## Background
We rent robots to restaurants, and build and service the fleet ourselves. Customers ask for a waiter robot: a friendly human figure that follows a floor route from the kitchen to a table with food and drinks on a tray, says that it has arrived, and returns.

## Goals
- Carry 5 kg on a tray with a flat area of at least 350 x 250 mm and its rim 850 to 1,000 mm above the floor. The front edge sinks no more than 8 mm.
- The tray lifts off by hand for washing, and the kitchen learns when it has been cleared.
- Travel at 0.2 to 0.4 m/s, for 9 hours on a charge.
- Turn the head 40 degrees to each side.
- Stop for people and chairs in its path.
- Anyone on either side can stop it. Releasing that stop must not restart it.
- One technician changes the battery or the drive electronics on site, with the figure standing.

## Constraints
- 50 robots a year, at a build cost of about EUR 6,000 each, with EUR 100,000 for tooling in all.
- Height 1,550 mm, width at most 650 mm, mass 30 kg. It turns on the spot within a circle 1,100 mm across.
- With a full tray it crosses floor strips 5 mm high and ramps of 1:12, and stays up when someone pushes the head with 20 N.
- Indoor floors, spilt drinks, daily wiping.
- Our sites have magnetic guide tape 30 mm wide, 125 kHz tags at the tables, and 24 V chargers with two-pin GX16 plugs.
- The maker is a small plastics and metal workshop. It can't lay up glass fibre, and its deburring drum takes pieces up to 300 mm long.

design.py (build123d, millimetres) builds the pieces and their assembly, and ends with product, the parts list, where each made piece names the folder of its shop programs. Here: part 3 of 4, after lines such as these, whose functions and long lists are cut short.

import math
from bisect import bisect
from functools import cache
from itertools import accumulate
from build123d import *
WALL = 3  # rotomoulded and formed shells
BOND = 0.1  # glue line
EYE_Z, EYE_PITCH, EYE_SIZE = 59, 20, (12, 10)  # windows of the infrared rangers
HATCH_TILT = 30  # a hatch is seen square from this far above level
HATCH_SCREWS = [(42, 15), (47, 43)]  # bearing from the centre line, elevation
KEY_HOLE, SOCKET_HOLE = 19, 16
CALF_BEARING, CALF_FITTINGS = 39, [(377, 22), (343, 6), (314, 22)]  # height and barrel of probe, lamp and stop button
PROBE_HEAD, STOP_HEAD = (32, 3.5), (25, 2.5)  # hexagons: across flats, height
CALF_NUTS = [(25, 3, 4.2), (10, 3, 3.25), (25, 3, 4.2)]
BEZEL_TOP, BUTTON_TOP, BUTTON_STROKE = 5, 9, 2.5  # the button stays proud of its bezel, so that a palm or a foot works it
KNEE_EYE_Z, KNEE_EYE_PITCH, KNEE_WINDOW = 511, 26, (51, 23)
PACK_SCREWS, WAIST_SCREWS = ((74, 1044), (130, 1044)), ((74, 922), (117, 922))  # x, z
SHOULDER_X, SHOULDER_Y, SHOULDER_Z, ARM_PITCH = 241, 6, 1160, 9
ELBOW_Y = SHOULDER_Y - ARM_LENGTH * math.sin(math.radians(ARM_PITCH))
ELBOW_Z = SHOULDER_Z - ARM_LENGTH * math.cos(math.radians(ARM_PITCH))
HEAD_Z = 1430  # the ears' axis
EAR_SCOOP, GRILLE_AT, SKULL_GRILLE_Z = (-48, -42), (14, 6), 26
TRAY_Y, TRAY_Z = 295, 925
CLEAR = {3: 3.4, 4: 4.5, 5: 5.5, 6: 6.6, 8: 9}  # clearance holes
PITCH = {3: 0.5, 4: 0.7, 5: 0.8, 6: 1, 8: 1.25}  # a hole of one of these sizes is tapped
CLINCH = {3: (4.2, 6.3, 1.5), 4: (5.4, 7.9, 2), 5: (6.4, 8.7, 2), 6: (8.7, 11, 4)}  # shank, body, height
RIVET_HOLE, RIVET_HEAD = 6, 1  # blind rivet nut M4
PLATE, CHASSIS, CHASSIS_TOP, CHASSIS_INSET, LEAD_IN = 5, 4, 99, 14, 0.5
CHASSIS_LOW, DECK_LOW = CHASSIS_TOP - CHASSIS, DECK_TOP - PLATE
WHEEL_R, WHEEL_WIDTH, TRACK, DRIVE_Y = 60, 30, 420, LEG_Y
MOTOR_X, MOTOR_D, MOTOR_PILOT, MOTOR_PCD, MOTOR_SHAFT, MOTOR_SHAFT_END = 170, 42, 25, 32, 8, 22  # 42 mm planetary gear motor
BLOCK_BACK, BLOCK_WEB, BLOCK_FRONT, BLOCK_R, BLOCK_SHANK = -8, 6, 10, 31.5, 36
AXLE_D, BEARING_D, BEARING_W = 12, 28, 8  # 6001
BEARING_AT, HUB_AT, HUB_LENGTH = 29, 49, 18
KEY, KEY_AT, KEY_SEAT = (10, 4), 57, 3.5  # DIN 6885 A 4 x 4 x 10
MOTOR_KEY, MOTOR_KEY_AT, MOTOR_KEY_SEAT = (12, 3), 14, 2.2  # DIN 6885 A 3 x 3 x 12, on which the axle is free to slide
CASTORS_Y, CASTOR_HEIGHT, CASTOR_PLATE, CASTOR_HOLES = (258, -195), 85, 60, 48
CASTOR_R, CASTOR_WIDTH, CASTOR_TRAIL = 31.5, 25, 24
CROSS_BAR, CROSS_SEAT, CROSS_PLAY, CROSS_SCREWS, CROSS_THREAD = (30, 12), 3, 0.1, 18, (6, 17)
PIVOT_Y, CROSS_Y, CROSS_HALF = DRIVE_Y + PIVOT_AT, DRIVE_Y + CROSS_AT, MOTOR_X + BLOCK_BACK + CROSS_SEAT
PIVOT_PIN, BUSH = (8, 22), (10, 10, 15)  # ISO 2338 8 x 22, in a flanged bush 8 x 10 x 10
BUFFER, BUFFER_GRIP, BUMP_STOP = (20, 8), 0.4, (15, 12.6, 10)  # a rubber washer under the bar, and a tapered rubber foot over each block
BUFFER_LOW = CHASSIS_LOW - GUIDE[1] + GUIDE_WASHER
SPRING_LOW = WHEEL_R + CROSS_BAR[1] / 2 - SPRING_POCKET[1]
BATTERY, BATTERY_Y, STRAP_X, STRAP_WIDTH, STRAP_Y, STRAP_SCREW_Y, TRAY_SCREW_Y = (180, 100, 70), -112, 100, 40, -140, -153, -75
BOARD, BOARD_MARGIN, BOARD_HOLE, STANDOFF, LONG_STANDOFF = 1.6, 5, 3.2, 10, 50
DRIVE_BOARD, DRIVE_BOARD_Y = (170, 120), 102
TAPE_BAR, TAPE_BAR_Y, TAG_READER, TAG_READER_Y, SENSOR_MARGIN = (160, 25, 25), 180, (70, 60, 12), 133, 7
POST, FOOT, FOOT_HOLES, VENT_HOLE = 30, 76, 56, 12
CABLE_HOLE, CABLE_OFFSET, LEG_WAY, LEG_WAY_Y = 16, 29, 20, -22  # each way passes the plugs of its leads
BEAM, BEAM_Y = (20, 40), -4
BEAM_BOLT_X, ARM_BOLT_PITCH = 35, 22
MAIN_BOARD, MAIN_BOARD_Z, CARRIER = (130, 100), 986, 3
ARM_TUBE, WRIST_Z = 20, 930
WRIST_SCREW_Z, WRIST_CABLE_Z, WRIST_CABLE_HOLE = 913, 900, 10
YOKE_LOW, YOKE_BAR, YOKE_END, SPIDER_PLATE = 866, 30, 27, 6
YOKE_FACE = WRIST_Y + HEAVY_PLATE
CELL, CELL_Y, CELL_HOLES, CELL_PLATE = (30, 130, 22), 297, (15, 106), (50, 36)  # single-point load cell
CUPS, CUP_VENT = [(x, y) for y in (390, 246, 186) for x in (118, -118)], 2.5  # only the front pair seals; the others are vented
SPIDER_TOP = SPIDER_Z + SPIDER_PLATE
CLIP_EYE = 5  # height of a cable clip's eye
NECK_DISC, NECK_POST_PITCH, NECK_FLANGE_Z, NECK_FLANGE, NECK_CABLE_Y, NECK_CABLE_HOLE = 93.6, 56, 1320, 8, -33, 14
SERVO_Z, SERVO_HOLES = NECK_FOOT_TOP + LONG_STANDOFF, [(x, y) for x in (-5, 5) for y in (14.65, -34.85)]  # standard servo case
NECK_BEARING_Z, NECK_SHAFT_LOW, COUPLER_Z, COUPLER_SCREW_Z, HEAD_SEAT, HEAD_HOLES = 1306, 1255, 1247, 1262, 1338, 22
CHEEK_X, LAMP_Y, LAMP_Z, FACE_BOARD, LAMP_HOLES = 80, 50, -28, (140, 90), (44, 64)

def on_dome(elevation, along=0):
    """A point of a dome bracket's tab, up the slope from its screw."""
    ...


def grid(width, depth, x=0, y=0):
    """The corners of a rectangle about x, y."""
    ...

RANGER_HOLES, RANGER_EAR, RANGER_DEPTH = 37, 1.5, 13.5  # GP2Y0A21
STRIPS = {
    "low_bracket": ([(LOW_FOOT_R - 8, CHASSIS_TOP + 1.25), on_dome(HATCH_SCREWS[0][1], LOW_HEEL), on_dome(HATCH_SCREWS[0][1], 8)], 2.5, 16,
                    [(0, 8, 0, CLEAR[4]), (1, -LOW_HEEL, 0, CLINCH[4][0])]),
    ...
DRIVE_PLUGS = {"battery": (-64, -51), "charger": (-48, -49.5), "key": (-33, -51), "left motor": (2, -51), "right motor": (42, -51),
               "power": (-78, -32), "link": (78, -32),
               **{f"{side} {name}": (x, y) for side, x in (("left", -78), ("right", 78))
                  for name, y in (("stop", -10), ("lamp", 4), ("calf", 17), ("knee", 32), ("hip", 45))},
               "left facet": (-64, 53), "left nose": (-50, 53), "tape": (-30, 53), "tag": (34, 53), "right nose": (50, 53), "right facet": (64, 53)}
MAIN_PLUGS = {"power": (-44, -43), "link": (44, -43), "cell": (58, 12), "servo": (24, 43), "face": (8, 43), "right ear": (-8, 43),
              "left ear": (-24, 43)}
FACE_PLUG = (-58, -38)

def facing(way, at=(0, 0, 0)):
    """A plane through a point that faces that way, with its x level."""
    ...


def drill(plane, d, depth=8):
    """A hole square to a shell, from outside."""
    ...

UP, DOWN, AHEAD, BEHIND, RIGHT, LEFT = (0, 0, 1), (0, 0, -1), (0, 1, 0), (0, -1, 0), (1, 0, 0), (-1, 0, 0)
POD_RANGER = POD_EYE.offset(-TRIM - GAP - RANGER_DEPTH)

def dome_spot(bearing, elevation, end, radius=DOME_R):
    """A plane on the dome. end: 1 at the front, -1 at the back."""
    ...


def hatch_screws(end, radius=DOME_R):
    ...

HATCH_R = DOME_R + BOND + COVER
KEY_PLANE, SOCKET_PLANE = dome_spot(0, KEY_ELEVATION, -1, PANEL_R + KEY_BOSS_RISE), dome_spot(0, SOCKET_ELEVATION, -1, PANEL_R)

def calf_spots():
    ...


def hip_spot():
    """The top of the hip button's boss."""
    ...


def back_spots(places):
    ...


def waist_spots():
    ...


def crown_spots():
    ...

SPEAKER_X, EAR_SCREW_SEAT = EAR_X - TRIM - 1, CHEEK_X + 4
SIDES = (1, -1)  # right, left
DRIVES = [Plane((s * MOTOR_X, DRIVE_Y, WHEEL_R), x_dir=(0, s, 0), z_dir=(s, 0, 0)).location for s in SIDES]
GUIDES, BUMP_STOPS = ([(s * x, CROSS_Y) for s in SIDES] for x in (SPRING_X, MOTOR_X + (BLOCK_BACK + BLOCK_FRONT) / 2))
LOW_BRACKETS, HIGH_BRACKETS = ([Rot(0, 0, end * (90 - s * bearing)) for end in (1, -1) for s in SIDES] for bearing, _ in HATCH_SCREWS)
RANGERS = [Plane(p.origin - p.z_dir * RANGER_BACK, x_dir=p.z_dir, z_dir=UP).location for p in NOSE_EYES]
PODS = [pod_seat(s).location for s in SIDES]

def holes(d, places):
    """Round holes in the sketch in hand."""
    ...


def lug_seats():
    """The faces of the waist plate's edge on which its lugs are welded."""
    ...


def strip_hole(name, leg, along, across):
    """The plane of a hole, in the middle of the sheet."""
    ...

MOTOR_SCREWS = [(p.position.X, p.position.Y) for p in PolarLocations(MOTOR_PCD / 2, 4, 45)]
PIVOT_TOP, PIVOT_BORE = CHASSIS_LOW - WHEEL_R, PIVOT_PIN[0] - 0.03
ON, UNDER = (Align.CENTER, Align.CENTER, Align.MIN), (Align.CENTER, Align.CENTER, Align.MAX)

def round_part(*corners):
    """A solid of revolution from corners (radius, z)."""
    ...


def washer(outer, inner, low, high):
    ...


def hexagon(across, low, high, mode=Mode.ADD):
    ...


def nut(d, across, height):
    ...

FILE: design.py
@cache
def make_rivet_nut():  # drawn without the collar that it folds behind the wall
    r = RIVET_HOLE / 2
    return round_part((2, -10), (r, -10), (r, 0), (4.5, 0), (4.5, RIVET_HEAD), (2.35, RIVET_HEAD), (2.35, -5.5), (2, -5.5))


@cache
def make_cable_clip():
    """Its eye lies along x."""
    with BuildPart() as clip:
        Box(12, 12, 1.5, align=ON)
        with Locations(Plane.YZ.shift_origin((0, 0, CLIP_EYE))):
            Cylinder(3.8, 6)
            Cylinder(2.6, 6, mode=Mode.SUBTRACT)
    return clip.part


@cache
def clinch_nut(d):
    shank, outer, height = CLINCH[d]
    return round_part((d / 2, -0.9), (shank / 2, -0.9), (shank / 2, 0), (outer / 2, 0), (outer / 2, height), (d / 2, height))


@cache
def standoff(length):  # M3, male and female
    with BuildPart() as part:
        hexagon(5.5, 0, length)
        Cylinder(1.5, 6, align=UNDER)
        drill(Plane.XY.offset(length), 3, 6)
    return part.part


def make_board_peg():
    with BuildPart() as peg:
        hexagon(5.5, 0, STANDOFF)
        Cylinder(1.5, 6, align=UNDER)
        head = STANDOFF + BOARD + 0.2
        add(round_part((0, STANDOFF), (1.45, STANDOFF), (1.45, head), (2.2, head), (2.75, head + 0.5), (2.75, head + 1.5), (0, head + 1.5)))
    return peg.part


def make_bump_stop():
    root, tip, height = BUMP_STOP
    return round_part((0, -height), (tip / 2, -height), (root / 2, 0), (2, 0), (2, 10), (0, 10))


@cache
def pin(d, length):  # ISO 2338
    with BuildPart() as part:
        Cylinder(d / 2, length, align=ON)
        chamfer(part.edges().filter_by(GeomType.CIRCLE), d / 10)
    return part.part


@cache
def shoulder_screw(d, length, thread, tip, neck, head, height):  # ISO 7379
    with BuildPart() as bolt:
        add(round_part((0, -tip), (thread / 2, -tip), (thread / 2, -neck), (0.38 * thread, -neck), (0.38 * thread, 0), (d / 2, 0), (d / 2, length),
                       (head / 2, length), (head / 2, length + height), (0, length + height)))
        hexagon(d / 2, length + 0.4 * height, length + height, Mode.SUBTRACT)
    return bolt.part


def make_bush():
    bore, (outer, length, flange) = PIVOT_PIN[0] / 2 + 0.03, BUSH
    return round_part((bore, 1 - length), (outer / 2, 1 - length), (outer / 2, 0), (flange / 2, 0), (flange / 2, 1), (bore, 1))


def grommet(hole, panel, bore=None):
    """For a panel that lies on z = 0."""
    r, inner = hole / 2, (bore or hole - 2) / 2
    return round_part((inner, -1), (r + 0.8, -1), (r + 0.8, 0), (r, 0), (r, panel), (r + 0.8, panel), (r + 0.8, panel + 1), (inner, panel + 1))


def circlip(outer, inner, thickness, gap):
    with BuildPart() as clip:
        add(washer(outer, inner, 0, thickness))
        Box(gap, outer, 3 * thickness, align=(Align.CENTER, Align.MAX, Align.CENTER), mode=Mode.SUBTRACT)
    return clip.part


def make_key():
    with BuildPart() as key:
        with BuildSketch():
            SlotOverall(*KEY)
        extrude(amount=KEY[1])
    return key.part


def make_motor_key():
    with BuildPart() as key:
        with BuildSketch():
            SlotOverall(*MOTOR_KEY)
        extrude(amount=MOTOR_KEY[1])
    return key.part


def in_keyway(floor, at):
    """A key's place in a shaft that lies along z."""
    return Plane((floor, 0, at), x_dir=UP, z_dir=RIGHT).location


# ---------------------------------------------------------------- bought units, by their outsides
def make_gearbox():
    with BuildPart() as box:
        Cylinder(MOTOR_D / 2, 50, align=UNDER)
        Cylinder(MOTOR_PILOT / 2, 2.5, align=ON)
        Cylinder(MOTOR_SHAFT / 2 + 0.1, 16, mode=Mode.SUBTRACT)
        with Locations(*MOTOR_SCREWS):
            Cylinder(2, 16, mode=Mode.SUBTRACT)
    return box.part


MOTOR_PLUG = (0, -8, -135.5)


def make_motor():
    with BuildPart() as motor:
        add(round_part((0, -50), (20.9, -50), (20.9, -117), (18.8, -117), (18.8, -131), (0, -131)))  # the encoder lies under the cap
        with Locations(MOTOR_PLUG):
            Box(15, 5, 5, align=ON)
    return motor.part


def make_motor_shaft():
    with BuildPart() as shaft:
        add(round_part((0, -8), (MOTOR_SHAFT / 2, -8), (MOTOR_SHAFT / 2, MOTOR_SHAFT_END), (0, MOTOR_SHAFT_END)))
        chamfer(shaft.edges().sort_by(Axis.Z)[-1], LEAD_IN)
        add(in_keyway(MOTOR_KEY_SEAT, MOTOR_KEY_AT) * make_motor_key(), mode=Mode.SUBTRACT)
    return shaft.part


def make_wheel():
    """Dished, so that its tread lies over the bearings."""
    low, high, end, bore = TRACK / 2 - MOTOR_X - WHEEL_WIDTH / 2, TRACK / 2 - MOTOR_X + WHEEL_WIDTH / 2, HUB_AT + HUB_LENGTH, AXLE_D / 2 + 0.02
    with BuildPart() as wheel:
        add(round_part((bore, HUB_AT), (9, HUB_AT), (9, high - 5), (46, high - 5), (46, low), (WHEEL_R, low), (WHEEL_R, high), (15, high), (15, end),
                       (bore, end)))
        fillet(wheel.edges().filter_by(GeomType.CIRCLE).filter_by(lambda e: e.radius == WHEEL_R), 3)
        Box(AXLE_D / 2 + 1.8, KEY[1] + 0.04, 2 * end, align=(Align.MIN, Align.CENTER, Align.CENTER), mode=Mode.SUBTRACT)
    return wheel.part


CASTOR_AXLE = Plane((-CASTOR_TRAIL, 0, CASTOR_R - CASTOR_HEIGHT), x_dir=RIGHT, z_dir=AHEAD)


def make_castor_plate():
    with BuildPart() as plate:
        with BuildSketch():
            RectangleRounded(CASTOR_PLATE, CASTOR_PLATE, 5)
            holes(6.2, grid(CASTOR_HOLES, CASTOR_HOLES))
        extrude(amount=-2)
        add(round_part((0, -2), (14.4, -2), (18.4, -5.6), (4, -5.6), (4, -12.2), (5.8, -12.2), (3.6, -14), (0, -14)))  # upper race and king pin
    return plate.part


def make_castor_fork():
    with BuildPart() as fork:
        with BuildSketch(Plane.XZ):
            with Locations((-CASTOR_TRAIL, CASTOR_R - CASTOR_HEIGHT)):
                Circle(7.8)
            with Locations((0, -14)):
                Rectangle(40, 8)
            make_hull()
        extrude(amount=CASTOR_WIDTH / 2 + 4, both=True)
        with Locations((0, 0, -12)):
            Box(100, CASTOR_WIDTH + 4, 60, align=UNDER, mode=Mode.SUBTRACT)
        add(round_part((0, -10), (20, -10), (18.4, -6), (0, -6)))  # lower race
        Cylinder(4.1, 30, mode=Mode.SUBTRACT)
        with Locations(CASTOR_AXLE):
            Cylinder(3, CASTOR_WIDTH + 12)
    return fork.part


def make_castor_wheel():
    with BuildPart() as wheel:
        with Locations(CASTOR_AXLE):
            Cylinder(CASTOR_R, CASTOR_WIDTH)
        fillet(wheel.edges().filter_by(GeomType.CIRCLE), 3.2)
        with Locations(CASTOR_AXLE):
            Cylinder(7.4, CASTOR_WIDTH + 3.6)
            Cylinder(3.1, 2 * CASTOR_WIDTH, mode=Mode.SUBTRACT)
    return wheel.part


def make_battery():
    with BuildPart() as pack:
        Box(*BATTERY, align=ON)
        fillet(pack.edges(), 3)
    return pack.part


def floor_sensor(size):
    """Hangs by two screws from below."""
    with BuildPart() as sensor:
        Box(*size, align=UNDER)
        fillet(sensor.edges().filter_by(Axis.Z), 3)
        for s in SIDES:
            with Locations(facing(DOWN, (s * (size[0] / 2 - SENSOR_MARGIN), 0, -size[2]))):
                CounterBoreHole(CLEAR[3] / 2, 3.5, size[2] - 3)
    return sensor.part

def make_ranger():
    """Looks along z; its ears lie along x."""
    with BuildPart() as ranger:
        with BuildSketch():
            SlotCenterToCenter(RANGER_HOLES, 7.5)
            holes(3.2, [(s * RANGER_HOLES / 2, 0) for s in SIDES])
        extrude(amount=RANGER_EAR)
        Box(29.5, 13, 6.3, align=ON)
        Box(29.5, 8.4, RANGER_DEPTH, align=ON)
    return ranger.part


def make_sonar():
    """HC-SR04, from the front of its board."""
    with BuildPart() as sonar:
        Box(45, 20, BOARD, align=UNDER)
        with Locations(*((s * KNEE_EYE_PITCH / 2, 0, 0) for s in SIDES)):
            Cylinder(8, 12, align=ON)
        with Locations(*((s * KNEE_EYE_PITCH / 2, 0, 12) for s in SIDES)):
            Hole(6.5, 1)
    return sonar.part


PANEL_LIFT = 0.02  # a fitting's flange on a curved shell


@cache
def make_probe():
    r, (across, height) = CALF_FITTINGS[0][1] / 2, PROBE_HEAD
    with BuildPart() as probe:
        hexagon(across, 0, height)
        add(round_part((0, -18), (r, -18), (r, height), (across / 2 - 1, height), (9, 7), (8, 7), (8, 6), (0, 6)))
    return probe.part


@cache
def make_lamp():
    r = CALF_FITTINGS[1][1] / 2
    return round_part((0, -14), (r, -14), (r, 0), (4.6, 0), (4.6, 2), (2.5, 2), (2.5, 5), (1, 7), (0, 7))


@cache
def make_stop_switch():
    r, (across, height) = CALF_FITTINGS[2][1] / 2, STOP_HEAD
    with BuildPart() as switch:
        hexagon(across, 0, height)
        add(round_part((0, -26), (9.5, -26), (9.5, -15), (r, -15), (r, BEZEL_TOP), (0, BEZEL_TOP)))
        drill(Plane.XY.offset(BEZEL_TOP), 16.2, BEZEL_TOP + 2)
        with Locations(*((x, 0, -26) for x in (-4, 0, 4))):
            Box(0.5, 2.8, 7, align=UNDER)
    return switch.part


@cache
def make_stop_button():
    with BuildPart() as button:
        add(round_part((0, 1), (8, 1), (8, BUTTON_TOP), (0, BUTTON_TOP)))
        fillet(button.edges().sort_by(Axis.Z)[-1], 1)
    return button.part


def make_key_switch():
    return round_part((0, -32), (8, -32), (8, -16), (KEY_HOLE / 2, -16), (KEY_HOLE / 2, 0), (12.5, 0), (12.5, 2), (10, 5), (6.1, 5), (6.1, -10),
                      (0, -10))


def make_switch_key():
    """The lock's core, with the key in it."""
    with BuildPart() as key:
        with BuildSketch(Plane.YZ):
            with Locations((0, 21)):
                SlotOverall(25, 20)
            with Locations((0, 8)):
                Rectangle(8, 10)
            holes(4, [(0, 26)])
        extrude(amount=2.5, both=True)
        add(round_part((0, -10), (6, -10), (6, 5), (0, 5)))
    return key.part


def make_socket():
    """GX16, from the back of the panel."""
    with BuildPart() as socket:
        add(round_part((0, -7.5), (8, -7.5), (8, -2.5), (9.5, -2.5), (9.5, 0), (8, 0), (8, 11.5), (6.6, 11.5), (6.6, 1), (0, 1)))
        with Locations((-3.8, 0, -12), (3.8, 0, -12)):
            Cylinder(1, 21.5, align=ON)
    return socket.part


def make_screw_cap():
    with BuildPart() as cap:
        Cylinder(6.5, 4.2, align=ON)
        fillet(cap.edges().sort_by(Axis.Z)[-1], 2.8)
        Cylinder(4, 3.2, align=ON, mode=Mode.SUBTRACT)
    return cap.part


def make_servo():
    """Its longer end lies at -y."""
    with BuildPart() as case:
        with Locations((0, -10.1, 10)):
            Box(20, 40.4, 36.7, align=UNDER)
        with Locations((0, -10.1, 0)):
            Box(20, 54.5, 2.5, align=ON)
        Cylinder(6.5, 11.6, align=ON)
        drill(Plane.XY.offset(11.6), 6.3, 2)
        with Locations(*SERVO_HOLES):
            Hole(2.2)
    return case.part


def make_coupler():
    with BuildPart() as coupler:
        add(round_part((2.95, 0), (9, 0), (9, 22), (4, 22), (4, 7), (1.6, 7), (1.6, 3.4), (2.95, 3.4)))
        drill(facing(RIGHT, (9, 0, COUPLER_SCREW_Z - COUPLER_Z)), 4, 9)
    return coupler.part


def make_speaker():
    return round_part((0, -5.5), (8.5, -5.5), (8.5, -3.5), (16.7, -3.5), (17.5, -1.2), (20, -1.2), (20, 0), (17.4, 0), (17.4, -0.5), (6, -2.2),
                      (0, -1))


def make_load_cell():
    width, length, height = CELL
    with BuildPart() as cell:
        with BuildSketch(Plane.YZ):
            Rectangle(length, height, align=(Align.CENTER, Align.MIN))
            with Locations((0, height / 2)):
                SlotOverall(46, 15, mode=Mode.SUBTRACT)
            with Locations((-25, 0), (25, height)):  # it is clamped at one end only on each side
                Rectangle(length, 2, mode=Mode.SUBTRACT)
        extrude(amount=width / 2, both=True)
        with Locations(*grid(*CELL_HOLES)):
            Hole(3)
    return cell.part


CUP_TOP = TRAY_Z - SPIDER_TOP + 0.6  # the tray presses each lip flat


def cup(bore=0):
    return round_part((bore / 2, -6), (3, -6), (3, 0), (9, 0), (9, CUP_TOP - 11), (16, CUP_TOP - 8), (29, CUP_TOP - 1), (29, CUP_TOP), (26, CUP_TOP),
                      (12, CUP_TOP - 5), (bore / 2, CUP_TOP - 6))


@cache
def make_suction_cup():
    """A pull on the tab, along x, lets air in."""
    with BuildPart() as tabbed:
        add(cup())
        with BuildSketch(Plane.XY.offset(CUP_TOP - 2.6)):
            with Locations((32, 0)):
                SlotOverall(16, 9)
        extrude(amount=1.6)
    return tabbed.part


@cache
def make_vented_cup():
    """Open through its stud, so that it grips the tray sideways and never sucks."""
    return cup(CUP_VENT)


# ---------------------------------------------------------------- the assembly
FLIP = Rot(180, 0, 0)
ARM_PLACES = [Pos(s * SHOULDER_X, SHOULDER_Y, SHOULDER_Z) * Rot(-ARM_PITCH, 0, 0) for s in SIDES]
SHOULDERS = [place * Rot(0, 0, 90 - 90 * s) for place, s in zip(ARM_PLACES, SIDES)]
ELBOWS = [facing((side, 0, 0), (s * SHOULDER_X, ELBOW_Y, ELBOW_Z)).location for s in SIDES for side in SIDES]
WRISTS = [Pos(s * SHOULDER_X, YOKE_FACE, WRIST_Z) for s in SIDES]
CASTORS = [Pos(0, y, CASTOR_HEIGHT) * Rot(0, 0, 90) for y in CASTORS_Y]
BEARINGS = [place * Pos(0, 0, z + k * BEARING_W) for place, z in ((DRIVES[0], BEARING_AT), (DRIVES[1], BEARING_AT), (Pos(), NECK_BEARING_Z))
            for k in (0, 1)]
HEAD_PLACE, LAMP_PLACE = Pos(0, 0, HEAD_Z), Pos(0, 0, HEAD_Z) * Rot(0, 0, 90)
FACE_BOARD_PLANE = facing(AHEAD, (0, LAMP_Y + STANDOFF, HEAD_Z + LAMP_Z))
CARRIER_PLANE = facing(BEHIND, (0, BEAM_Y - POST / 2, MAIN_BOARD_Z))
MAIN_BOARD_PLANE = CARRIER_PLANE.offset(CARRIER + STANDOFF)
DRIVE_BOARD_PLANE = Plane.XY.offset(CHASSIS_TOP + STANDOFF).shift_origin((0, DRIVE_BOARD_Y, CHASSIS_TOP + STANDOFF))
HATCH_SCREW_PLANES = hatch_screws(1, HATCH_R + 0.1) + hatch_screws(-1, HATCH_R + 0.1)
ARM_BOLTS = grid(2 * SHOULDER_X, ARM_BOLT_PITCH, 0, SHOULDER_Z)[::-1]
RANGER_SEATS = [*(p * Plane((0, 0, EYE_Z), x_dir=UP, z_dir=RIGHT).location for p in RANGERS), *(p * POD_RANGER.location for p in PODS)]
FOREARMS = [Pos(s * SHOULDER_X, ELBOW_Y, ELBOW_Z) for s in SIDES]
# Cable clips, and the copy that each sticks to
CLIPS = {"key": (Plane((110, -68, DECK_LOW), x_dir=BEHIND, z_dir=DOWN), "Deck-1"),
         "charger": (Plane((-110, -68, DECK_LOW), x_dir=BEHIND, z_dir=DOWN), "Deck-1"),
         "cell": (Plane((175, YOKE_FACE, YOKE_LOW + YOKE_BAR / 2), x_dir=LEFT, z_dir=AHEAD), "Yoke-1"),
         "face": (Plane((54, 8, HEAD_SEAT + 2), x_dir=AHEAD, z_dir=UP), "Head bracket-1"),
         "right ear": (Plane((CHEEK_X, -8, HEAD_Z - 32), x_dir=AHEAD, z_dir=RIGHT), "Head bracket-1"),
         "left ear": (Plane((-CHEEK_X, -8, HEAD_Z - 32), x_dir=AHEAD, z_dir=LEFT), "Head bracket-1")}
CELL_PLUG, CELL_PLUG_PLANE = (16, 7, 4), Plane((145, YOKE_FACE, YOKE_LOW + YOKE_BAR / 2), x_dir=LEFT, z_dir=AHEAD)  # the carrier unplugs here


def up(places, z):
    return [Pos(x, y, z) for x, y in places]


def down(places, z):
    return [Pos(x, y, z) * FLIP for x, y in places]


def on(plane, places, z=0):
    return [plane.location * Pos(x, y, z) for x, y in places]


def on_legs(p):
    """The planes of a fitting on the right and the left leg; x points up the leg."""
    p = p.offset(PANEL_LIFT)
    return [Plane(*((s * v.X, v.Y, v.Z) for v in (p.origin, p.y_dir, p.z_dir))) for s in SIDES]


def calves(k):
    return on_legs(calf_spots()[k])


def hips():
    return on_legs(hip_spot())


def calf_nuts(k):
    (_, d), (across, thickness, depth) = CALF_FITTINGS[k], CALF_NUTS[k]
    return [p.offset(-depth).location * FLIP * nut(d, across, thickness) for p in calves(k)]


def hip_nuts():
    (_, d), (across, thickness, _) = CALF_FITTINGS[2], CALF_NUTS[2]
    return [p.offset(-WALL - BOND).location * FLIP * nut(d, across, thickness) for p in hips()]


def strip_holes(name, d):
    return [strip_hole(name, *place).location for *place, size in STRIPS[name][3] if size == d]


# ---------------------------------------------------------------- the product
WHITE, GREEN, FRAME = "#e4e4e8 paint", "#27ae4b paint", "dark grey paint"
SHEET, BAR, STEEL, STAINLESS = "aluminium 5052-H32", "aluminium 6061-T6", "mild steel S235", "stainless steel 304"
MADE = {
    ("ABS", WHITE): ["Dome", "Front hatch", "Rear hatch", "Pack cover", "Skull", "Mask", "Neck sleeve", "Shoulder disc"],
    ("ABS", "#e4e4e8 plastic"): ["Tray"],
    ("ABS", GREEN): ["Skirt", "Elbow cap"],
    ("acrylic", "#f4f0ff plastic"): ["Face window"],
    ("PA6", WHITE): ["Right shin", "Left shin", "Right thigh", "Left thigh", "Pelvis", "Torso", "Forearm"],
    ("PA6", GREEN): ["Upper arm"],
    ("PA12", WHITE): ["Shoulder barrel", "Collar", "Right hand", "Left hand", "Seam strip"],
    ("PA12", GREEN): ["Plain cheek", "Screw cheek", "Right ear", "Left ear", "Crown", "Knee insert", "Ranger pod"],
    (SHEET, "aluminium"): ["Deck", "Spider", "Cell spacer", "Neck foot", "Ranger bracket", "Battery tray", "Battery strap", "Skirt tab",
                           "Head bracket", "Lamp bracket"],
    (BAR, "aluminium"): ["Motor block", "Cross bar", "Pivot block", "Bearing housing", "Neck housing", "Pillar", "Neck post", "Castor spacer",
                         "Hub spacer", "Wrist peg"],
    (STEEL, FRAME): ["Post foot", "Post", "Post plug", "Waist plate", "Waist lug", "Spine", "Spine cap", "Board carrier", "Shoulder beam", "Arm tube",
                     "Forearm tube", "Wrist plug", "Short sleeve", "Long sleeve"],
    (STEEL, "zinc steel"): ["Chassis", "Low bracket", "High bracket"],
    ("stainless steel 303", "stainless steel"): ["Axle", "Neck shaft"],
    (STAINLESS, "chrome"): ["Yoke", "Bow", "Cell plate"],
    ("spring steel", "blackened steel"): ["Spring"],
    ("FR4", "green"): ["Drive board", "Main board", "Face board"],
}
STANDARD = {
    "ISO4762 M3x8": ["Sensor screw"], "ISO4762 M4x8": ["Ranger bracket screw", "Low bracket screw", "High bracket screw", "Battery tray screw"],
    "ISO4762 M4x10": ["Hand screw", "Head screw", "Ear screw", "Strap screw"],
    "ISO4762 M4x12": ["Motor screw", "Tab screw"], "ISO4762 M4x16": ["Housing screw"],
    "ISO4762 M5x12": ["Hub screw"], "ISO4762 M5x16": ["Neck post screw"],
    "ISO4762 M6x16": ["Pillar screw", "Deck screw", "Cell screw"], "ISO4762 M6x20": ["Spider screw", "Castor screw"],
    "ISO4762 M6x30": ["Block screw"], "ISO4762 M6x50": ["Arm screw"], "ISO4762 M6x55": ["Beam screw", "Pivot block screw"],
    "ISO4762 M8x16": ["Post screw"], "ISO4762 M8x20": ["Foot screw"], "ISO4762 M8x35": ["Wrist screw"], "ISO7380 M3x8": ["Sleeve screw"],
    "ISO7380 M4x16": ["Crown screw"], "ISO7380 M4x20": ["Forearm screw"],
    "ISO7045 M3x6": ["Ranger screw", "Drive board screw", "Main board screw", "Face board screw"], "ISO7045 M3x8": ["Servo screw"],
    "ISO7045 M4x10": ["Waist screw"], "ISO7045 M4x12": ["Hatch screw"],
    "TAPPING 2.9x9.5": ["Pack screw", "Pod screw"], "TAPPING 2.9x16": ["Cheek screw"], "TAPPING 4.2x9.5": ["Collar screw", "Elbow screw"],
    "ISO4026 M4x6": ["Coupler set screw"], "ISO2338 8x22": ["Pivot pin"], "ISO7089 M10": ["Guide washer"],
    "ISO4032 M8": ["Guide nut"], "ISO7040 M6": ["Arm nut"], "ISO7040 M8": ["Foot nut"], "CLINCH M3": ["Ranger nut", "Lamp nut"],
    "CLINCH M4": ["Ear nut", "Hatch nut", "Tab nut"], "CLINCH M6": ["Pivot block nut", "Castor nut"], "ISO4035 M6x0.75": ["Calf lamp nut"],
    "BEARING 6001": ["Bearing outer ring", "Bearing inner ring"],
}


def thread(male, d, start, end, pitch=None, at=(0, 0)):
    return {"male": male, "d": d, "pitch": pitch or PITCH[d], "from": [*at, start], "to": [*at, end]}


def unit(sold_as, material, finish, grams, *threads):
    return {"bought": sold_as, "material": material, "finish": finish, "grams": grams, **({"threads": list(threads)} if threads else {})}


def standoff_unit(length, grams):
    return unit(f"brass standoff M3 x {length}, male and female", "brass", "brass", grams, thread(True, 3, -0.75, -6),
                thread(False, 3, length, length - 6))


GEAR_MOTOR = "planetary gear motor 42 mm, 24 V, 110 rpm, 2.7 N m, encoder, shaft 8 with keyway 3"
CASTOR, SERVO = "swivel castor, top plate 60 x 60, 63 x 25 polyurethane, 50 kg", "digital hobby servo, standard case, 5 V, 3.2 N m"
# The legs' fittings screw in from outside, by their heads, into nuts that are bonded inside the shells; their threads take a wall of 1 to 10.
# Their leads plug on at the back, and are long enough to be drawn out through the hole
STOP = "stop push button M22 x 1, hexagon bezel, raised head, latching, normally closed, 3 A"
PROBE, LAMP = "ultrasonic distance sensor, sealed, M22 x 1, hexagon head, 5 V", "LED indicator 5 V, M6 x 0.75"
LOCK, SOCKET = "panel key switch 19 mm, 2 positions, 24 V 10 A", "GX16 charging socket, 2 pins, 7 A"
UNITS = {
    "Gearbox": unit(GEAR_MOTOR, "steel and zinc", "steel", 350, *(thread(False, 4, 0, -8, at=p) for p in MOTOR_SCREWS)),
    "Motor": unit(GEAR_MOTOR, "zinc steel", "grey zinc steel", 352),
    "Motor shaft": unit(GEAR_MOTOR, "steel C45", "steel", 11.8),
    "Drive wheel": unit("polyurethane drive wheel 120 x 30, aluminium centre, bore 12, keyway 4", "aluminium", "#a8552a plastic", 380),
    "Wheel key": unit("parallel key DIN6885 A 4 x 4 x 10, steel C45", "steel C45", "bright steel", 1.15),
    "Motor key": unit("parallel key DIN6885 A 3 x 3 x 12, steel C45", "steel C45", "bright steel", 0.8),
    "Hub washer": unit("large or penny washer M5, 20 x 1.2, zinc steel", "mild steel", "zinc steel", 2.75),
    "Pivot bush": unit("flanged plain bush 8 x 10 x 10, flange 15, plastic", "filled pa6 with solid lubricant", "dark grey plastic", 0.52),
    "Guide screw": unit("shoulder screw 10 x 60, M8, ISO 7379, 12.9", "alloy steel 12.9", "blackened steel", 51, thread(True, 8, -2.8, -13)),
    "Buffer": unit("rubber washer 9.6 x 20 x 8, 70 Shore A", "rubber NR", "black rubber", 2.1),
    "Bump stop": unit("rubber foot with stud 15 x 10, M4 x 10, 9 kg", "rubber", "black rubber", 3.9, thread(True, 4, 0, 10)),
    "Bore circlip": unit("DIN 472 circlip 28 x 1.2", "spring steel", "blackened spring steel", 1.8) | {"flexible": True},
    "Shaft circlip": unit("DIN 471 circlip 12 x 1", "spring steel", "blackened spring steel", 0.5) | {"flexible": True},
    "Castor plate": unit(CASTOR, "zinc steel", "zinc steel", 86),
    "Castor fork": unit(CASTOR, "zinc steel", "zinc steel", 110),
    "Castor wheel": unit(CASTOR, "rubber", "#8a3f1c plastic", 65),
    "Battery": unit("lithium battery pack 24 V 18 Ah, 35 cells of 3.6 Ah, in a sealed case, with protection board and thermistor", "lithium cells", "blue plastic", 2400),
    "Tape sensor": unit("magnetic tape guide sensor 160 mm, 24 V, 0-10 V and track-present outputs, two fork inputs", "aluminium", "black plastic", 150),
    "Tag reader": unit("RFID reader 125 kHz, 5 V, serial output", "ABS", "black plastic", 45),
    "Infrared sensor": unit("infrared distance sensor GP2Y0A21, 5 V, 100 to 800 mm", "ABS", "black plastic", 3.6),
    "Knee sensor": unit("ultrasonic sensor module HC-SR04, 5 V, 20 to 4000 mm", "FR4", "black plastic", 8.5),
    "Calf sensor": unit(PROBE, "ABS", "black plastic", 18, thread(True, 22, 0, -18, 1)),
    "Calf lamp": unit(LAMP, "brass", "chrome", 2.5, thread(True, 6, 0, -14, 0.75)),
    "Stop switch": unit(STOP, "PA6", "black plastic", 16, thread(True, 22, 0, -15, 1)),
    **{name: unit("thin panel nut M22x1, hexagon 25, 3 thick, brass", "brass", "nickel", 4.5, thread(False, 22, 0, 3, 1))
       for name in ("Calf sensor nut", "Stop switch nut")},
    "Stop button": unit(STOP, STAINLESS, "stainless steel", 4),
    "Key switch": unit(LOCK, "zinc", "black plastic", 32, thread(True, KEY_HOLE, 0, -16, 1)),
    "Switch key": unit(LOCK, "brass", "black plastic", 14),
    "Key switch nut": unit(LOCK, "brass", "nickel", 3, thread(False, KEY_HOLE, 0, 3, 1)),
    "Charging socket": unit(SOCKET, "zinc alloy, nickel plated", "nickel", 11.7, thread(True, SOCKET_HOLE, 0, 11.5, 1)),
    "Socket nut": unit(SOCKET, "brass, nickel plated", "nickel", 1.4, thread(False, SOCKET_HOLE, 0, 2, 1)),
    "Screw cap": unit("push-on cap for M4 pan head screws, 13 mm", "PP", "#27ae4b plastic", 0.3),
    **{f"{name} grommet": unit(f"rubber grommet for a {hole} mm hole", "rubber", "black rubber", 0.6)
       for name, hole in (("Leg", LEG_WAY), ("Neck", NECK_CABLE_HOLE), ("Wrist", WRIST_CABLE_HOLE))},
    "Waist grommet": unit(f"split strain-relief grommet for a {CABLE_HOLE} mm hole and a 5 mm cable", "rubber", "black rubber", 1.6),
    "Cell connector": unit("wire-to-wire connector, 4 ways at 1.25 mm, on an adhesive pad", "PA6", "white plastic", 0.5),
    "Ankle pad": unit("self-adhesive closed-cell foam strip 20 x 25, cut to 40", "foam", "black rubber", 2.4),
    "Hatch gasket": unit("self-adhesive closed-cell EPDM foam tape 6 x 3", "foam", "black rubber", 2.2),
    **{f"{side} ankle seal": unit("white polyurethane sealant, one bead", "rubber", "#e4e4e8 plastic", 5) for side in ("Right", "Left")},
    "Skirt seal": unit("white polyurethane sealant, one bead", "rubber", "#e4e4e8 plastic", 15),
    "Cable clip": unit("self-adhesive cable clip, 12 x 12, for cables to 5 mm", "PA6", "white plastic", 0.4),
    **{name: unit("blind rivet nut M4, flat head, sheet 0.5-3, steel", "zinc steel", "zinc steel", 1.38, thread(False, 4, -5.5, -10))
       for name in ("Forearm nut", "Crown nut")},
    "Drive board prop": standoff_unit(STANDOFF, 0.3) | {"bought": f"nylon standoff M3 x {STANDOFF}, male and female", "material": "PA6",
                                                        "finish": "white plastic"},
    "Neck servo": unit(SERVO, "pa6, glass-filled", "black plastic", 63.8),
    "Servo output": unit(SERVO, "brass", "brass", 1.2),
    "Coupler": unit("servo shaft coupler, 25-tooth spline to 8 mm", "aluminium", "aluminium", 12,
                    {"male": False, "d": 4, "pitch": PITCH[4], "from": [9, 0, COUPLER_SCREW_Z - COUPLER_Z],
                     "to": [4, 0, COUPLER_SCREW_Z - COUPLER_Z]}),
    "Loudspeaker": unit("loudspeaker 40 mm, 8 ohm, 1 W", "zinc steel", "black", 10.9),
    "Load cell": unit("single-point load cell 30 kg, 130 x 30 x 22", "aluminium", "aluminium", 170,
                      *(thread(False, 6, 0, CELL[2], at=p) for p in grid(*CELL_HOLES))),
    "Suction cup": unit("suction cup 58 mm with release tab and M6 stud", "silicone", "grey rubber", 18, thread(True, 6, 0, -6)),
    "Vented cup": unit("vacuum cup 58 mm with bored M6 stud", "silicone", "grey rubber", 17, thread(True, 6, 0, -6)),
    "Board peg": unit(f"brass keyhole standoff M3 x {STANDOFF}, male, for a {BOARD} mm board", "brass", "brass", 2.8, thread(True, 3, -0.75, -6)),
    **{name: standoff_unit(STANDOFF, 2.2) for name in ("Drive board standoff", "Main board standoff", "Face board standoff")},
    **{name: standoff_unit(LONG_STANDOFF, 11.1) for name in ("Sensor standoff", "Servo standoff")},
}


def some(name, count, batch=1):
    """The names of the first count copies of a piece, or of a later batch of as many."""
    return [f"{name}-{count * (batch - 1) + k}" for k in range(1, count + 1)]


def put(copies, way=UP, travel=60):
    return {"put": [copies] if isinstance(copies, str) else copies, "from": [round(v, 4) for v in Vector(way)], "travel": travel}


def each(copies, planes, travel=30):
    """Copies that go in one by one, each along its own axis."""
    return [put(copy, plane.z_dir, travel) for copy, plane in zip(copies, planes)]


def group(name, first, steps, way=UP, travel=60):
    """Built aside, then put in."""
    return [{"group": name, "steps": [{"put": [first]}, *steps]}, put(f"@{name}", way, travel)]


def bearings(batch, way):
    return [*(put([outer, inner], way, 40) for outer, inner in zip(some("Bearing outer ring", 2, batch), some("Bearing inner ring", 2, batch))),
            put(f"Bore circlip-{batch}", way, 20)]


def drive_steps(n, s):
    """The axle is pressed into its bearings aside, and then only slides on to the motor's shaft."""
    out, inward = (s, 0, 0), (-s, 0, 0)
    return [*group(f"block {n}", f"Motor block-{n}", [put(f"Pivot bush-{n}", out, 15)], out, 15), put(some("Block screw", 2, n), out, 40),
            put([f"Gearbox-{n}", f"Motor-{n}", f"Motor shaft-{n}"], inward, 40),
            put(some("Motor screw", 4, n), out, 20), put(f"Motor key-{n}", (0, s, 0), 6),
            *group(f"housing {n}", f"Bearing housing-{n}", [*bearings(n, out), put(f"Axle-{n}", inward, 65)], out, 25),
            put(some("Housing screw", 4, n), out, 20),
            put(f"Hub spacer-{n}", out, 25), put(f"Wheel key-{n}", (0, s, 0), 10), put(f"Drive wheel-{n}", out, 45),
            put(f"Hub washer-{n}", out, 10), put(f"Hub screw-{n}", out, 20),
            *group(f"pivot {n}", f"Pivot block-{n}", [put(f"Pivot pin-{n}", inward, 15)], out, 15)]


def castor(n):
    return put([f"Castor plate-{n}", f"Castor fork-{n}", f"Castor wheel-{n}"], DOWN, 20)


def drive_frame_steps():
    """The guide screws draw the springs together as their nuts are tightened."""
    steps = [*drive_steps(1, 1), *drive_steps(2, -1), put(some("Spring", 2), UP, 10)]
    guides = [step for n in (1, 2)
              for step in group(f"guide {n}", f"Guide screw-{n}", [put(f"Guide washer-{n}", UP, 80), put(f"Buffer-{n}", UP, 80)], DOWN, 80)]
    return [put(some("Bump stop", 2), DOWN, 15), *group("drive frame", "Cross bar-1", steps, DOWN), put(some("Pivot block screw", 4), DOWN, 60),
            *guides, put(some("Guide nut", 2), UP, 15)]


def pod_steps(n, place):
    back = -Plane(place * POD_RANGER.location).z_dir
    steps = [put(f"Infrared sensor-{n + 2}", back, 20), put(some("Pod screw", 2, n), back, 15)]
    return group(f"pod {n}", f"Ranger pod-{n}", steps, -Plane(place).z_dir, 15)


def ranger_steps(n, place):
    out = Plane(place).x_dir
    steps = [put(some("Ranger nut", 2, n), -out, 5), put(f"Infrared sensor-{n}", out, 10), put(some("Ranger screw", 2, n), out, 15)]
    return group(f"ranger {n}", f"Ranger bracket-{n}", steps, DOWN, 20)


def hatch_nuts(level):
    """Which hatch screw each low (0) or high (1) bracket takes."""
    planes = hatch_screws(1) + hatch_screws(-1)
    tabs = [place * Pos(on_dome(HATCH_SCREWS[level][1])[0], 0, on_dome(HATCH_SCREWS[level][1])[1]) for place in (LOW_BRACKETS, HIGH_BRACKETS)[level]]
    return [min(range(8), key=lambda k: (planes[k].origin - tab.position).length) for tab in tabs]


def bracket_steps(name, level):
    return [step for n, k in enumerate(hatch_nuts(level), 1)
            for step in group(f"{name.lower()} {n}", f"{name}-{n}", [put(f"Hatch nut-{k + 1}", -HATCH_SCREW_PLANES[k].z_dir, 4)])]


def base_steps():
    tabs = [step for n in range(1, 7) for step in group(f"tab {n}", f"Skirt tab-{n}", [put(f"Tab nut-{n}", UP, 5)], DOWN, 70)]
    return [
        {"put": ["Chassis-1"]}, put(some("Pivot block nut", 4) + some("Castor nut", 8), UP, 5), *drive_frame_steps(),
        put(some("Castor spacer", 8), DOWN, 20), castor(1), castor(2), put(some("Castor screw", 8), DOWN, 110),
        put(some("Sensor standoff", 4), DOWN, 15), put(["Tape sensor-1", "Tag reader-1"], DOWN, 10), put(some("Sensor screw", 4), DOWN, 35),
        *(step for n, place in enumerate(RANGERS, 1) for step in ranger_steps(n, place)), put(some("Ranger bracket screw", 4), DOWN, 15),
        put("Battery tray-1"), put(some("Battery tray screw", 2)),
        put(some("Drive board prop", 2) + some("Board peg", 2) + some("Drive board standoff", 2)),
        *bracket_steps("Low bracket", 0), put(some("Low bracket screw", 4)),
        put(some("Pillar", 4)), put(some("Pillar screw", 4), DOWN, 20), put("Deck-1"), put(some("Deck screw", 4)),
        put(some("Cable clip", 2), DOWN, 10), *bracket_steps("High bracket", 1), put(some("High bracket screw", 4)),
        *(step for n in (1, 2) for step in group(f"post {n}", f"Post foot-{n}", [put(f"Post-{n}"), put(f"Post plug-{n}")])),
        put(some("Foot screw", 8)), put(some("Foot nut", 8), DOWN, 15), put(some("Leg grommet", 2), UP, 15), put(some("Ankle pad", 4), UP, 15),
        *group("skirt", "Skirt-1", [*tabs, *pod_steps(1, PODS[0]), *pod_steps(2, PODS[1])], UP, 880), put(some("Tab screw", 6), DOWN, 20),
        put("Dome-1", UP, 810),
    ]


def shin_steps(n, shin):
    """The nuts go in through the foot."""
    probe, lamp, stop = ways = [calves(k)[n - 1].z_dir for k in range(3)]
    nuts = [{"put": [f"{name} nut-{n}"], "path": [[round(v, 2) for v in way * -60], [0, 0, -220]]}
            for name, way in zip(("Calf sensor", "Calf lamp", "Stop switch"), ways)]
    steps = [*group(f"knee {n}", f"Knee insert-{n}", [put(f"Knee sensor-{n}", BEHIND, 20)], AHEAD, 30), *nuts,
             put(f"Calf sensor-{n}", probe, 25), put(f"Calf lamp-{n}", lamp, 20), put([f"Stop switch-{n}", f"Stop button-{n}"], stop, 40)]
    return group(f"shin {n}", shin, steps, UP, 730)


def thigh_steps(n, thigh):
    """The nut goes in through the hip."""
    way = hips()[n - 1].z_dir
    steps = [{"put": [f"Stop switch nut-{n + 2}"], "path": [[round(v, 2) for v in way * -46], [-80 * SIDES[n - 1], 0, 95]]},
             put([f"Stop switch-{n + 2}", f"Stop button-{n + 2}"], way, 40)]
    return group(f"thigh {n}", thigh, steps, UP, 390)


def figure_steps():
    spine = [*each(some("Waist lug", 4), lug_seats(), 10), put("Spine-1"), put("Spine cap-1"), put("Board carrier-1", BEHIND, 10)]
    return [
        *shin_steps(1, "Right shin-1"), *shin_steps(2, "Left shin-1"), *thigh_steps(1, "Right thigh-1"), *thigh_steps(2, "Left thigh-1"),
        put("Pelvis-1", UP, 210),
        *group("spine", "Waist plate-1", spine), put(some("Post screw", 2)), put(some("Waist grommet", 2), UP, 15),
        {"put": ["Right ankle seal-1", "Left ankle seal-1", "Skirt seal-1"], "in_place": "poured"},
        put(some("Main board standoff", 4), BEHIND, 15), put("Main board-1", BEHIND, 15), put(some("Main board screw", 4), BEHIND, 15),
        *group("torso", "Torso-1", [{"put": ["Seam strip-1"], "path": [[0, 90, 0], [0, 0, -170]]}], UP, 240),
        *each(some("Waist screw", 4), waist_spots()),
        *group("beam", "Shoulder beam-1", [put(some("Long sleeve", 2)), put(some("Short sleeve", 4, 2), AHEAD, 25)], RIGHT, 440),
    ]


def neck_steps():
    steps = [put(some("Servo standoff", 4)), put(["Neck servo-1", "Servo output-1"]), put(some("Servo screw", 4)), put("Coupler-1"),
             put(some("Neck post", 4)), put(some("Neck post screw", 4), DOWN, 20),
             *group("neck bearing", "Neck housing-1", [*bearings(3, UP), put("Neck shaft-1", UP, 80), put("Shaft circlip-1", DOWN, 55)]),
             put("Neck grommet-1", UP, 15), put(some("Neck post screw", 4, 2)), put("Coupler set screw-1", RIGHT, 15)]
    return [*group("neck", "Neck foot-1", steps, UP, 110), put(some("Beam screw", 2), UP, 210),
            put("Neck sleeve-1", UP, 80), put("Sleeve screw-1", BEHIND, 15)]


def arm_steps(n, s):
    out, front = (s, 0, 0), Plane(SHOULDERS[n - 1]).y_dir
    steps = [put(some("Short sleeve", 2, n), AHEAD, 25), put(f"Forearm tube-{n}", AHEAD, 10), put(f"Wrist plug-{n}", AHEAD, 15),
             *group(f"forearm {n}", f"Forearm-{n}", [put(f"Forearm nut-{n}", AHEAD, 15)], AHEAD, 230),
             {"put": [f"Upper arm-{n}"], "path": [[0, 5, 60], [0, 0, 210]]},
             {"put": [f"Shoulder barrel-{n}"], "path": [[0, 2.4, 15], [0, 0, 110]]}]
    for k, way in ((2 * n - 1, RIGHT), (2 * n, LEFT)):
        steps += [put(f"Elbow cap-{k}", way, 40), put(f"Elbow screw-{k}", way, 45)]
    return [put(f"Collar-{n}", out, 100), put(f"Collar screw-{n}", UP, 15),
            *group(f"arm {n}", f"Arm tube-{n}", steps, out, 80), put(some("Arm screw", 2, n), BEHIND), put(some("Arm nut", 2, n), AHEAD, 50),
            put(f"Plain cheek-{n}", front, 80), put(f"Screw cheek-{n}", -front, 80), put(some("Cheek screw", 3, n), -front, 70),
            put(f"Shoulder disc-{2 * n - 1}", front * s, 10), put(f"Shoulder disc-{2 * n}", front * -s, 10)]


def carrier_steps():
    steps = [put("Bow-1", AHEAD, 10), put("Cell plate-1", DOWN, 10), put("Load cell-1"), put(some("Cell screw", 2), DOWN, 20),
             put("Cell spacer-1"), put("Spider-1"), put(some("Spider screw", 2)), put("Cable clip-3", AHEAD, 10),
             put(some("Suction cup", 2) + some("Vented cup", 4)), put(["Wrist grommet-1", "Cell connector-1"], AHEAD, 10)]
    return [*group("carrier", "Yoke-1", steps, AHEAD),
            put(some("Forearm screw", 2), AHEAD), put(some("Wrist peg", 2), AHEAD), put(some("Wrist screw", 2), AHEAD),
            put(["Right hand-1", "Left hand-1"], AHEAD), put(some("Hand screw", 2), DOWN, 40),
            {"put": ["Tray-1"], "path": [[0, 4, 16], [0, 20, 50]]}]


def head_steps():
    return [
        *group("head bracket", "Head bracket-1", [put(some("Ear nut", 2), RIGHT, 10), put(some("Ear nut", 2, 2), LEFT, 10),
                                                 put("Cable clip-4"), put("Cable clip-5", RIGHT), put("Cable clip-6", LEFT)]),
        *group("lamp bracket", "Lamp bracket-1", [put(some("Lamp nut", 4), BEHIND, 10)], UP, 170), put(some("Head screw", 4)),
        put(some("Face board standoff", 4), AHEAD, 15), put("Face board-1", AHEAD, 15), put(some("Face board screw", 4), AHEAD, 15),
        *group("skull", "Skull-1", each(some("Crown nut", 2), crown_spots()), BEHIND, 80),
        *group("mask", "Mask-1", [put("Face window-1", BEHIND, 110)], AHEAD, 80), put("Crown-1"), *each(some("Crown screw", 2), crown_spots()),
        *group("ear 1", "Right ear-1", [put("Loudspeaker-1", LEFT, 50)], RIGHT),
        *group("ear 2", "Left ear-1", [put("Loudspeaker-2", RIGHT, 50)], LEFT),
        put(some("Ear screw", 2), RIGHT), put(some("Ear screw", 2, 2), LEFT),
    ]


def hatchway_steps():
    """Drive board and battery go in, and come out, through the hatchways, with the robot standing: their four screws are driven from above."""
    return [{"put": ["Drive board-1"], "path": [[0, 9, 0], [0, 0, 26], [0, 220, 0]]}, put(some("Drive board screw", 2), UP, 140),
            {"put": ["Battery-1"], "path": [[0, 0, 16], [0, -48, 0], [0, 0, 14], [0, -150, 0]]},
            {"put": ["Battery strap-1"], "path": [[0, 0, 30], [0, -140, 0]]}, put(some("Strap screw", 2), UP, 140)]


def cover_steps():
    front, rear = (dome_spot(0, HATCH_TILT, end).z_dir for end in (1, -1))
    fittings = [put("Hatch gasket-2", -rear, 15), put(["Key switch-1", "Switch key-1"], KEY_PLANE.z_dir, 40),
                put("Key switch nut-1", -KEY_PLANE.z_dir, 35),
                put("Charging socket-1", -SOCKET_PLANE.z_dir, 20), put("Socket nut-1", SOCKET_PLANE.z_dir, 15)]
    return [put("Pack cover-1", BEHIND, 80), *each(some("Pack screw", 4), back_spots(PACK_SCREWS)),
            *group("front hatch", "Front hatch-1", [put("Hatch gasket-1", -front, 15)], front, 80),
            *group("rear hatch", "Rear hatch-1", fittings, rear, 80),
            *each(some("Hatch screw", 8), HATCH_SCREW_PLANES), *each(some("Screw cap", 8), HATCH_SCREW_PLANES)]


def order():
    return [*base_steps(), *figure_steps(), *neck_steps(), *arm_steps(1, 1), *arm_steps(2, -1), *carrier_steps(), *head_steps(), *hatchway_steps(),
            *cover_steps()]


def joins():
    """Welds are MIG on the frame and TIG on the carrier. Shells and the legs' nuts are bonded with methacrylate, on a primer; knee sensors and
    loudspeakers with hot-melt, which lets go when warmed. The guide nuts, the set screw, and the screws of the drives, frame and neck are set with
    medium threadlocker."""
    seams = [("Waist plate-1", c) for c in ["Spine-1", *some("Waist lug", 4)]] + [("Spine-1", "Spine cap-1"), ("Spine-1", "Board carrier-1"),
            ("Yoke-1", "Bow-1"), ("Bow-1", "Cell plate-1")]
    seams += [(c, "Shoulder beam-1") for c in some("Long sleeve", 2) + some("Short sleeve", 4, 2)]
    pressed = [("Coupler-1", "Servo output-1"),  # a push fit on the servo's 25-tooth spline
               *zip(some("Screw cap", 8), some("Hatch screw", 8)),  # they snap over the heads
               *zip(some("Tab nut", 6), some("Skirt tab", 6)), *((c, "Chassis-1") for c in some("Pivot block nut", 4) + some("Castor nut", 8)),
               *zip(some("Pivot bush", 2), some("Motor block", 2)), *zip(some("Pivot pin", 2), some("Pivot block", 2)),
               *zip(some("Buffer", 2), some("Guide screw", 2)),  # stretched over the shoulder
               *((f"Hatch nut-{k + 1}", f"{name}-{n}") for level, name in enumerate(("Low bracket", "High bracket"))
                 for n, k in enumerate(hatch_nuts(level), 1)),
               *((c, "Head bracket-1") for c in some("Ear nut", 4)), *((c, "Lamp bracket-1") for c in some("Lamp nut", 4)),
               *((c, f"Ranger bracket-{n}") for n in (1, 2) for c in some("Ranger nut", 2, n))]
    glued = [*((c, "Skirt-1") for c in some("Skirt tab", 6) + some("Ranger pod", 2)), ("Seam strip-1", "Torso-1"), ("Face window-1", "Mask-1"),
             *zip(some("Hatch gasket", 2), ("Front hatch-1", "Rear hatch-1")), *((c, "Deck-1") for c in some("Ankle pad", 4)),
             ("Cell connector-1", "Yoke-1"), ("Skirt seal-1", "Skirt-1"),
             *((f"Cable clip-{n}", base) for n, (_, base) in enumerate(CLIPS.values(), 1))]
    crimped = [*zip(some("Forearm nut", 2), some("Forearm", 2)), *((c, "Skull-1") for c in some("Crown nut", 2))]
    # The cups stand so far apart that dishes can't tip the tray even when none of them sucks. Whoever lifts it has one tab under each hand,
    # and the cell bears more than the pull that would tip the robot
    resting = [("Tray-1", c) for c in some("Suction cup", 2) + some("Vented cup", 4)]
    for n, (housing, shaft) in enumerate([("Bearing housing-1", "Axle-1"), ("Bearing housing-2", "Axle-2"), ("Neck housing-1", "Neck shaft-1")], 1):
        pressed += [(c, housing) for c in some("Bearing outer ring", 2, n)] + [(c, shaft) for c in some("Bearing inner ring", 2, n)]
    for n, side in enumerate(("Right", "Left"), 1):
        seams += [(f"Post-{n}", f"Post foot-{n}"), (f"Post-{n}", f"Post plug-{n}"), (f"Arm tube-{n}", f"Forearm tube-{n}"),
                  (f"Forearm tube-{n}", f"Wrist plug-{n}")]
        seams += [(c, f"Arm tube-{n}") for c in some("Short sleeve", 2, n)]
        glued += [(f"{name} nut-{n}", f"{side} shin-1") for name in ("Calf sensor", "Calf lamp", "Stop switch")]
        discs = some("Shoulder disc", 2, n)[::SIDES[n - 1]]
        glued += [(f"Stop switch nut-{n + 2}", f"{side} thigh-1"),
                  (f"{side} shin-1", f"{side} thigh-1"), (f"{side} thigh-1", "Pelvis-1"), (f"Knee insert-{n}", f"{side} shin-1"),
                  (f"Knee sensor-{n}", f"Knee insert-{n}"),
                  (f"Shoulder barrel-{n}", f"Upper arm-{n}"), (f"Loudspeaker-{n}", f"{side} ear-1"), (discs[0], f"Plain cheek-{n}"),
                  (discs[1], f"Screw cheek-{n}"), (f"{side} ankle seal-1", "Dome-1")]
    kinds = ("weld", seams), ("press", pressed), ("glue", glued), ("crimp", crimped), ("rests", resting)
    return [[*pair, kind] for kind, pairs in kinds for pair in pairs]


def hinge(name, base, moves, at, axis, **more):
    return {"name": name, "type": "hinge", "on": base, "moves": moves, "at": list(at), "axis": list(axis), **more}


def swing(face, behind, height):
    """How far the drive frame turns until a face of it meets a corner; both are measured from the pivot."""
    return round(math.degrees(math.acos(face / math.hypot(behind, height)) - math.atan2(behind, height)), 1)


BUMP = swing(BLOCK_SHANK / 2, PIVOT_Y - CROSS_Y + BUMP_STOP[1] / 2, PIVOT_TOP - BUMP_STOP[2])
DROOP = -swing(CROSS_BAR[1] / 2, PIVOT_Y - CROSS_Y + BUFFER[0] / 2, WHEEL_R - BUFFER_LOW - BUFFER[1])

def mechanism():
    bodies = {"chassis": ["Chassis-1"], "key": ["Switch key-1"], "head": [
        "Servo output-1", "Coupler-1", "Coupler set screw-1", "Neck shaft-1", "Shaft circlip-1", *some("Bearing inner ring", 2, 3), "Head bracket-1",
            "Lamp bracket-1", "Face board-1", "Skull-1", "Mask-1",
        "Face window-1", "Crown-1", "Right ear-1", "Left ear-1", *some("Loudspeaker", 2), *some("Crown nut", 2), *some("Crown screw", 2),
            *some("Cable clip", 3, 2),
        *(c for name in ("Ear nut", "Lamp nut", "Head screw", "Face board standoff", "Face board screw", "Ear screw") for c in some(name, 4))]}
    bodies["drive frame"] = ["Cross bar-1", *some("Block screw", 4), *some("Motor screw", 8), *some("Housing screw", 8), *some("Bearing outer ring", 4),
                             *(c for name in ("Motor block", "Pivot bush", "Gearbox", "Motor", "Bearing housing", "Bore circlip") for c in some(name, 2))]
    joints = [hinge("neck", "chassis", "head", (0, 0, NECK_FLANGE_Z), UP, range=[-45, 45]),
              hinge("key", "chassis", "key", KEY_PLANE.origin, KEY_PLANE.z_dir, range=[0, 90], holds_by=["Switch key-1", "Key switch-1"]),
              hinge("drive frame", "chassis", "drive frame", (0, PIVOT_Y, WHEEL_R), LEFT, range=[DROOP, BUMP])]  # it falls where the floor does
    drives, wheels = [{"joint": "neck", "by": ["Neck servo-1", "Servo output-1"], "rated": 1, "peak": 3.2, "speed": 120}], []
    for n, (s, side, end) in enumerate(zip(SIDES, ("right", "left"), ("front", "rear")), 1):
        wheel, fork, roller = f"{side} wheel", f"{end} castor", f"{end} castor wheel"
        bodies[wheel] = [*(f"{name}-{n}" for name in ("Motor shaft", "Motor key", "Axle", "Hub spacer", "Wheel key", "Drive wheel", "Hub washer",
                                                      "Hub screw")), *some("Bearing inner ring", 2, n)]
        bodies[fork], bodies[roller], y = [f"Castor fork-{n}"], [f"Castor wheel-{n}"], CASTORS_Y[n - 1]
        joints += [hinge(wheel, "drive frame", wheel, (s * TRACK / 2, DRIVE_Y, WHEEL_R), LEFT),
                   hinge(fork, "chassis", fork, (0, y, CASTOR_HEIGHT), UP), hinge(roller, fork, roller, (0, y - CASTOR_TRAIL, CASTOR_R), LEFT)]
        for k, button, stop in ((n, f"{side} stop button", calves(2)[n - 1]), (n + 2, f"{side} hip button", hips()[n - 1])):
            bodies[button] = [f"Stop button-{k}"]
            joints.append({"name": button, "type": "slide", "on": "chassis", "moves": button, "at": list(stop.origin), "axis": list(-stop.z_dir),
                           "range": [0, BUTTON_STROKE], "holds_by": [f"Stop button-{k}", f"Stop switch-{k}"]})
        # The bridge bears 2.1 A for good, and limits the current to 3.5 A
        drives.append({"joint": wheel, "by": [f"Gearbox-{n}", f"Motor shaft-{n}"], "rated": 2, "peak": 3.4, "speed": 480})
        wheels += [[wheel, f"Drive wheel-{n}"], [roller, f"Castor wheel-{n}"]]
    stops = [{"joint": "drive frame", "at": DROOP, "between": ["Cross bar-1", "Buffer-1"]},
             {"joint": "drive frame", "at": BUMP, "between": ["Motor block-1", "Bump stop-1"]}]
    springs = [{"copy": f"Spring-{n}", "from": ["drive frame", [x, y, SPRING_LOW]], "to": ["chassis", [x, y, CHASSIS_LOW]]}
               for n, (x, y) in enumerate(GUIDES, 1)]
    return {"bodies": bodies, "joints": joints, "drives": drives, "stops": stops, "springs": springs,
            "rolls": {"along": list(AHEAD), "wheels": wheels}}


# ---------------------------------------------------------------- cables
RED, BLACK, GREY, BLUE, YELLOW, ORANGE = "red plastic", "black rubber", "grey plastic", "blue plastic", "yellow plastic", "orange plastic"
PAIR = ((0.75, RED), (-0.75, BLACK))  # how far each of two single leads lies to the side
UP_THE_NECK = [Vector(-16, -50, 1190), Vector(-16, -38, 1235), Vector(-6, NECK_CABLE_Y, 1280)]


def cable(d, finish, *points):
    """Points on the chassis, or (body, point)."""
    way = [p if isinstance(p, tuple) and isinstance(p[0], str) else ("chassis", p) for p in points]
    spots = [Vector(p) for _, p in way]
    legs = [(b - a).normalized() for a, b in zip(spots, spots[1:])]
    ahead = [(a + b).normalized() for a, b in zip(legs[:1] + legs, legs + legs[-1:])]
    return {"d": d, "finish": finish, "through": [[owner, [round(v, 1) for v in p], [round(v, 2) for v in t]]
                                                  for (owner, _), p, t in zip(way, spots, ahead)]}


def plugged(plane, at, rise):
    """Out of a board's socket, square to the board."""
    return [plane.from_local_coords((*at, z)) for z in (BOARD + 7, BOARD + 7 + rise)]


def from_drive(name, rise=16):
    return plugged(DRIVE_BOARD_PLANE, DRIVE_PLUGS[name], rise)


def from_main(name, rise=12):
    return plugged(MAIN_BOARD_PLANE, MAIN_PLUGS[name], rise)


def clipped(name):
    return [CLIPS[name][0].from_local_coords((x, 0, CLIP_EYE)) for x in (-12, -4, 4, 12)]


def middle_cables():
    """The key's and the charger's leads hang in loops, so that the rear hatch can be laid aside."""
    down_the_arm = [(88, -55, 1030), (125, 0, 1125), (150, 23, 1158), (170, 23, 1160), (200, 23, 1160), (228, 22, 1140), (236, 12, 1080),
                    (244, 1, 1000), (254, -6, 968), (257, -11, 945), (257, -19, 924), (257, -16, 910), (255, 2, 905), (250, 40, 904)]
    through_the_wrist = [(x, YOKE_FACE + y, WRIST_CABLE_Z)
                         for x, y in ((244, -56), (SHOULDER_X, -24), (SHOULDER_X, -3), (233, 4), (220, 4), (205, 4))]
    cell_plug = [CELL_PLUG_PLANE.from_local_coords((s * CELL_PLUG[0] / 2, 0, CELL_PLUG[2] / 2)) for s in (-1, 1)]
    into_the_head = [(0, NECK_CABLE_Y + 2, 1315), (0, NECK_CABLE_Y + 1, 1329), (0, -39, 1345), (10, -40, 1378),
                     *(("head", p) for p in ((38, -36, 1378), (52, -22, 1356), *clipped("face"), (56, 45, 1348), (58, 74, 1348),
                                             *plugged(FACE_BOARD_PLANE, FACE_PLUG, 10)[::-1]))]
    return [
        cable(5, RED, *from_drive("battery"), (-64, 26, 155), (-64, -30, 153), (-64, BATTERY_Y + BATTERY[1] / 2, 153)),
        cable(4, YELLOW, *from_drive("charger"), (-52, 24, 163), (-98, -36, 174), *clipped("charger"), (-110, -122, 179), (-106, -172, 153),
              (-78, -192, 128), (-38, -180, 130), (-9, -178, 144), (0, -193, 159.5), SOCKET_PLANE.offset(-14.7).origin),
        cable(4, BLUE, *from_drive("key"), (-24, 24, 169), (40, -28, 178), (98, -42, 179), *clipped("key"), (110, -122, 179), (104, -174, 153),
              (72, -196, 138), (50, -182, 174), (37, -142, 182), (19, -127, 182), (2, -139, 183), *(KEY_PLANE.offset(z).origin for z in (-48, -32))),
        cable(4, GREY, *from_drive("tape", 10), (-56, 175, 139), (-99, 186, 119), (-102, 189, 88), (-99, 184, 47),
              (-TAPE_BAR[0] / 2, TAPE_BAR_Y, 34)),
        cable(3, GREY, *from_drive("tag", 10), (58, 171, 139), (96, 174, 119), (99, 173, 88), (95, 152, 54), (60, 135, 40),
              (TAG_READER[0] / 2, TAG_READER_Y, 39)),
        cable(3, GREY, *from_main("cell"), *down_the_arm, *through_the_wrist, *clipped("cell"), cell_plug[0]),
        cable(3, GREY, cell_plug[1], (120, 151, 886), (98, 160, 901), (82, 174, 901), (76, 198, 886), (76, 230, 882), (72, 320, 882),
              (45, 344, 882), (CELL[0] / 2, 346, 882)),
        cable(3, GREY, *from_main("servo"), (28, -56, 1085), (20, -54, 1180), (17, -42, 1200), (17, -14, 1206), (17, 14, 1212), (8, 24, 1212),
              (0, 10.1, SERVO_Z - 22.7)),
        cable(3, GREY, *from_main("face"), (0, -56, 1085), *UP_THE_NECK, *into_the_head),
    ]


def ear_leads(s, side):
    for aside, finish in PAIR:
        shift, x = Vector(aside, 0), s * 1.6 + aside
        head = [(s * 30, -75, 1395), (s * 66, -62, 1400), (s * 83, -36, 1398), *clipped(f"{side} ear"), (s * 96, 13, 1406),
                (s * 110, GRILLE_AT[0], HEAD_Z - 24), (s * 116, GRILLE_AT[0], 1414),
                (s * (SPEAKER_X - 4), GRILLE_AT[0], 1424)]
        yield cable(1.3, finish, *(p + shift for p in from_main(f"{side} ear")), (x - 20, -56, 1085), *(p + Vector(x, -3.5) for p in UP_THE_NECK),
                    (x, NECK_CABLE_Y - 1.5, 1315), (x, NECK_CABLE_Y - 2, 1329), (x, -43, 1345), (s * 14 + aside, -56, 1368),
                    *(("head", Vector(p) + Vector(0, aside, aside)) for p in head))
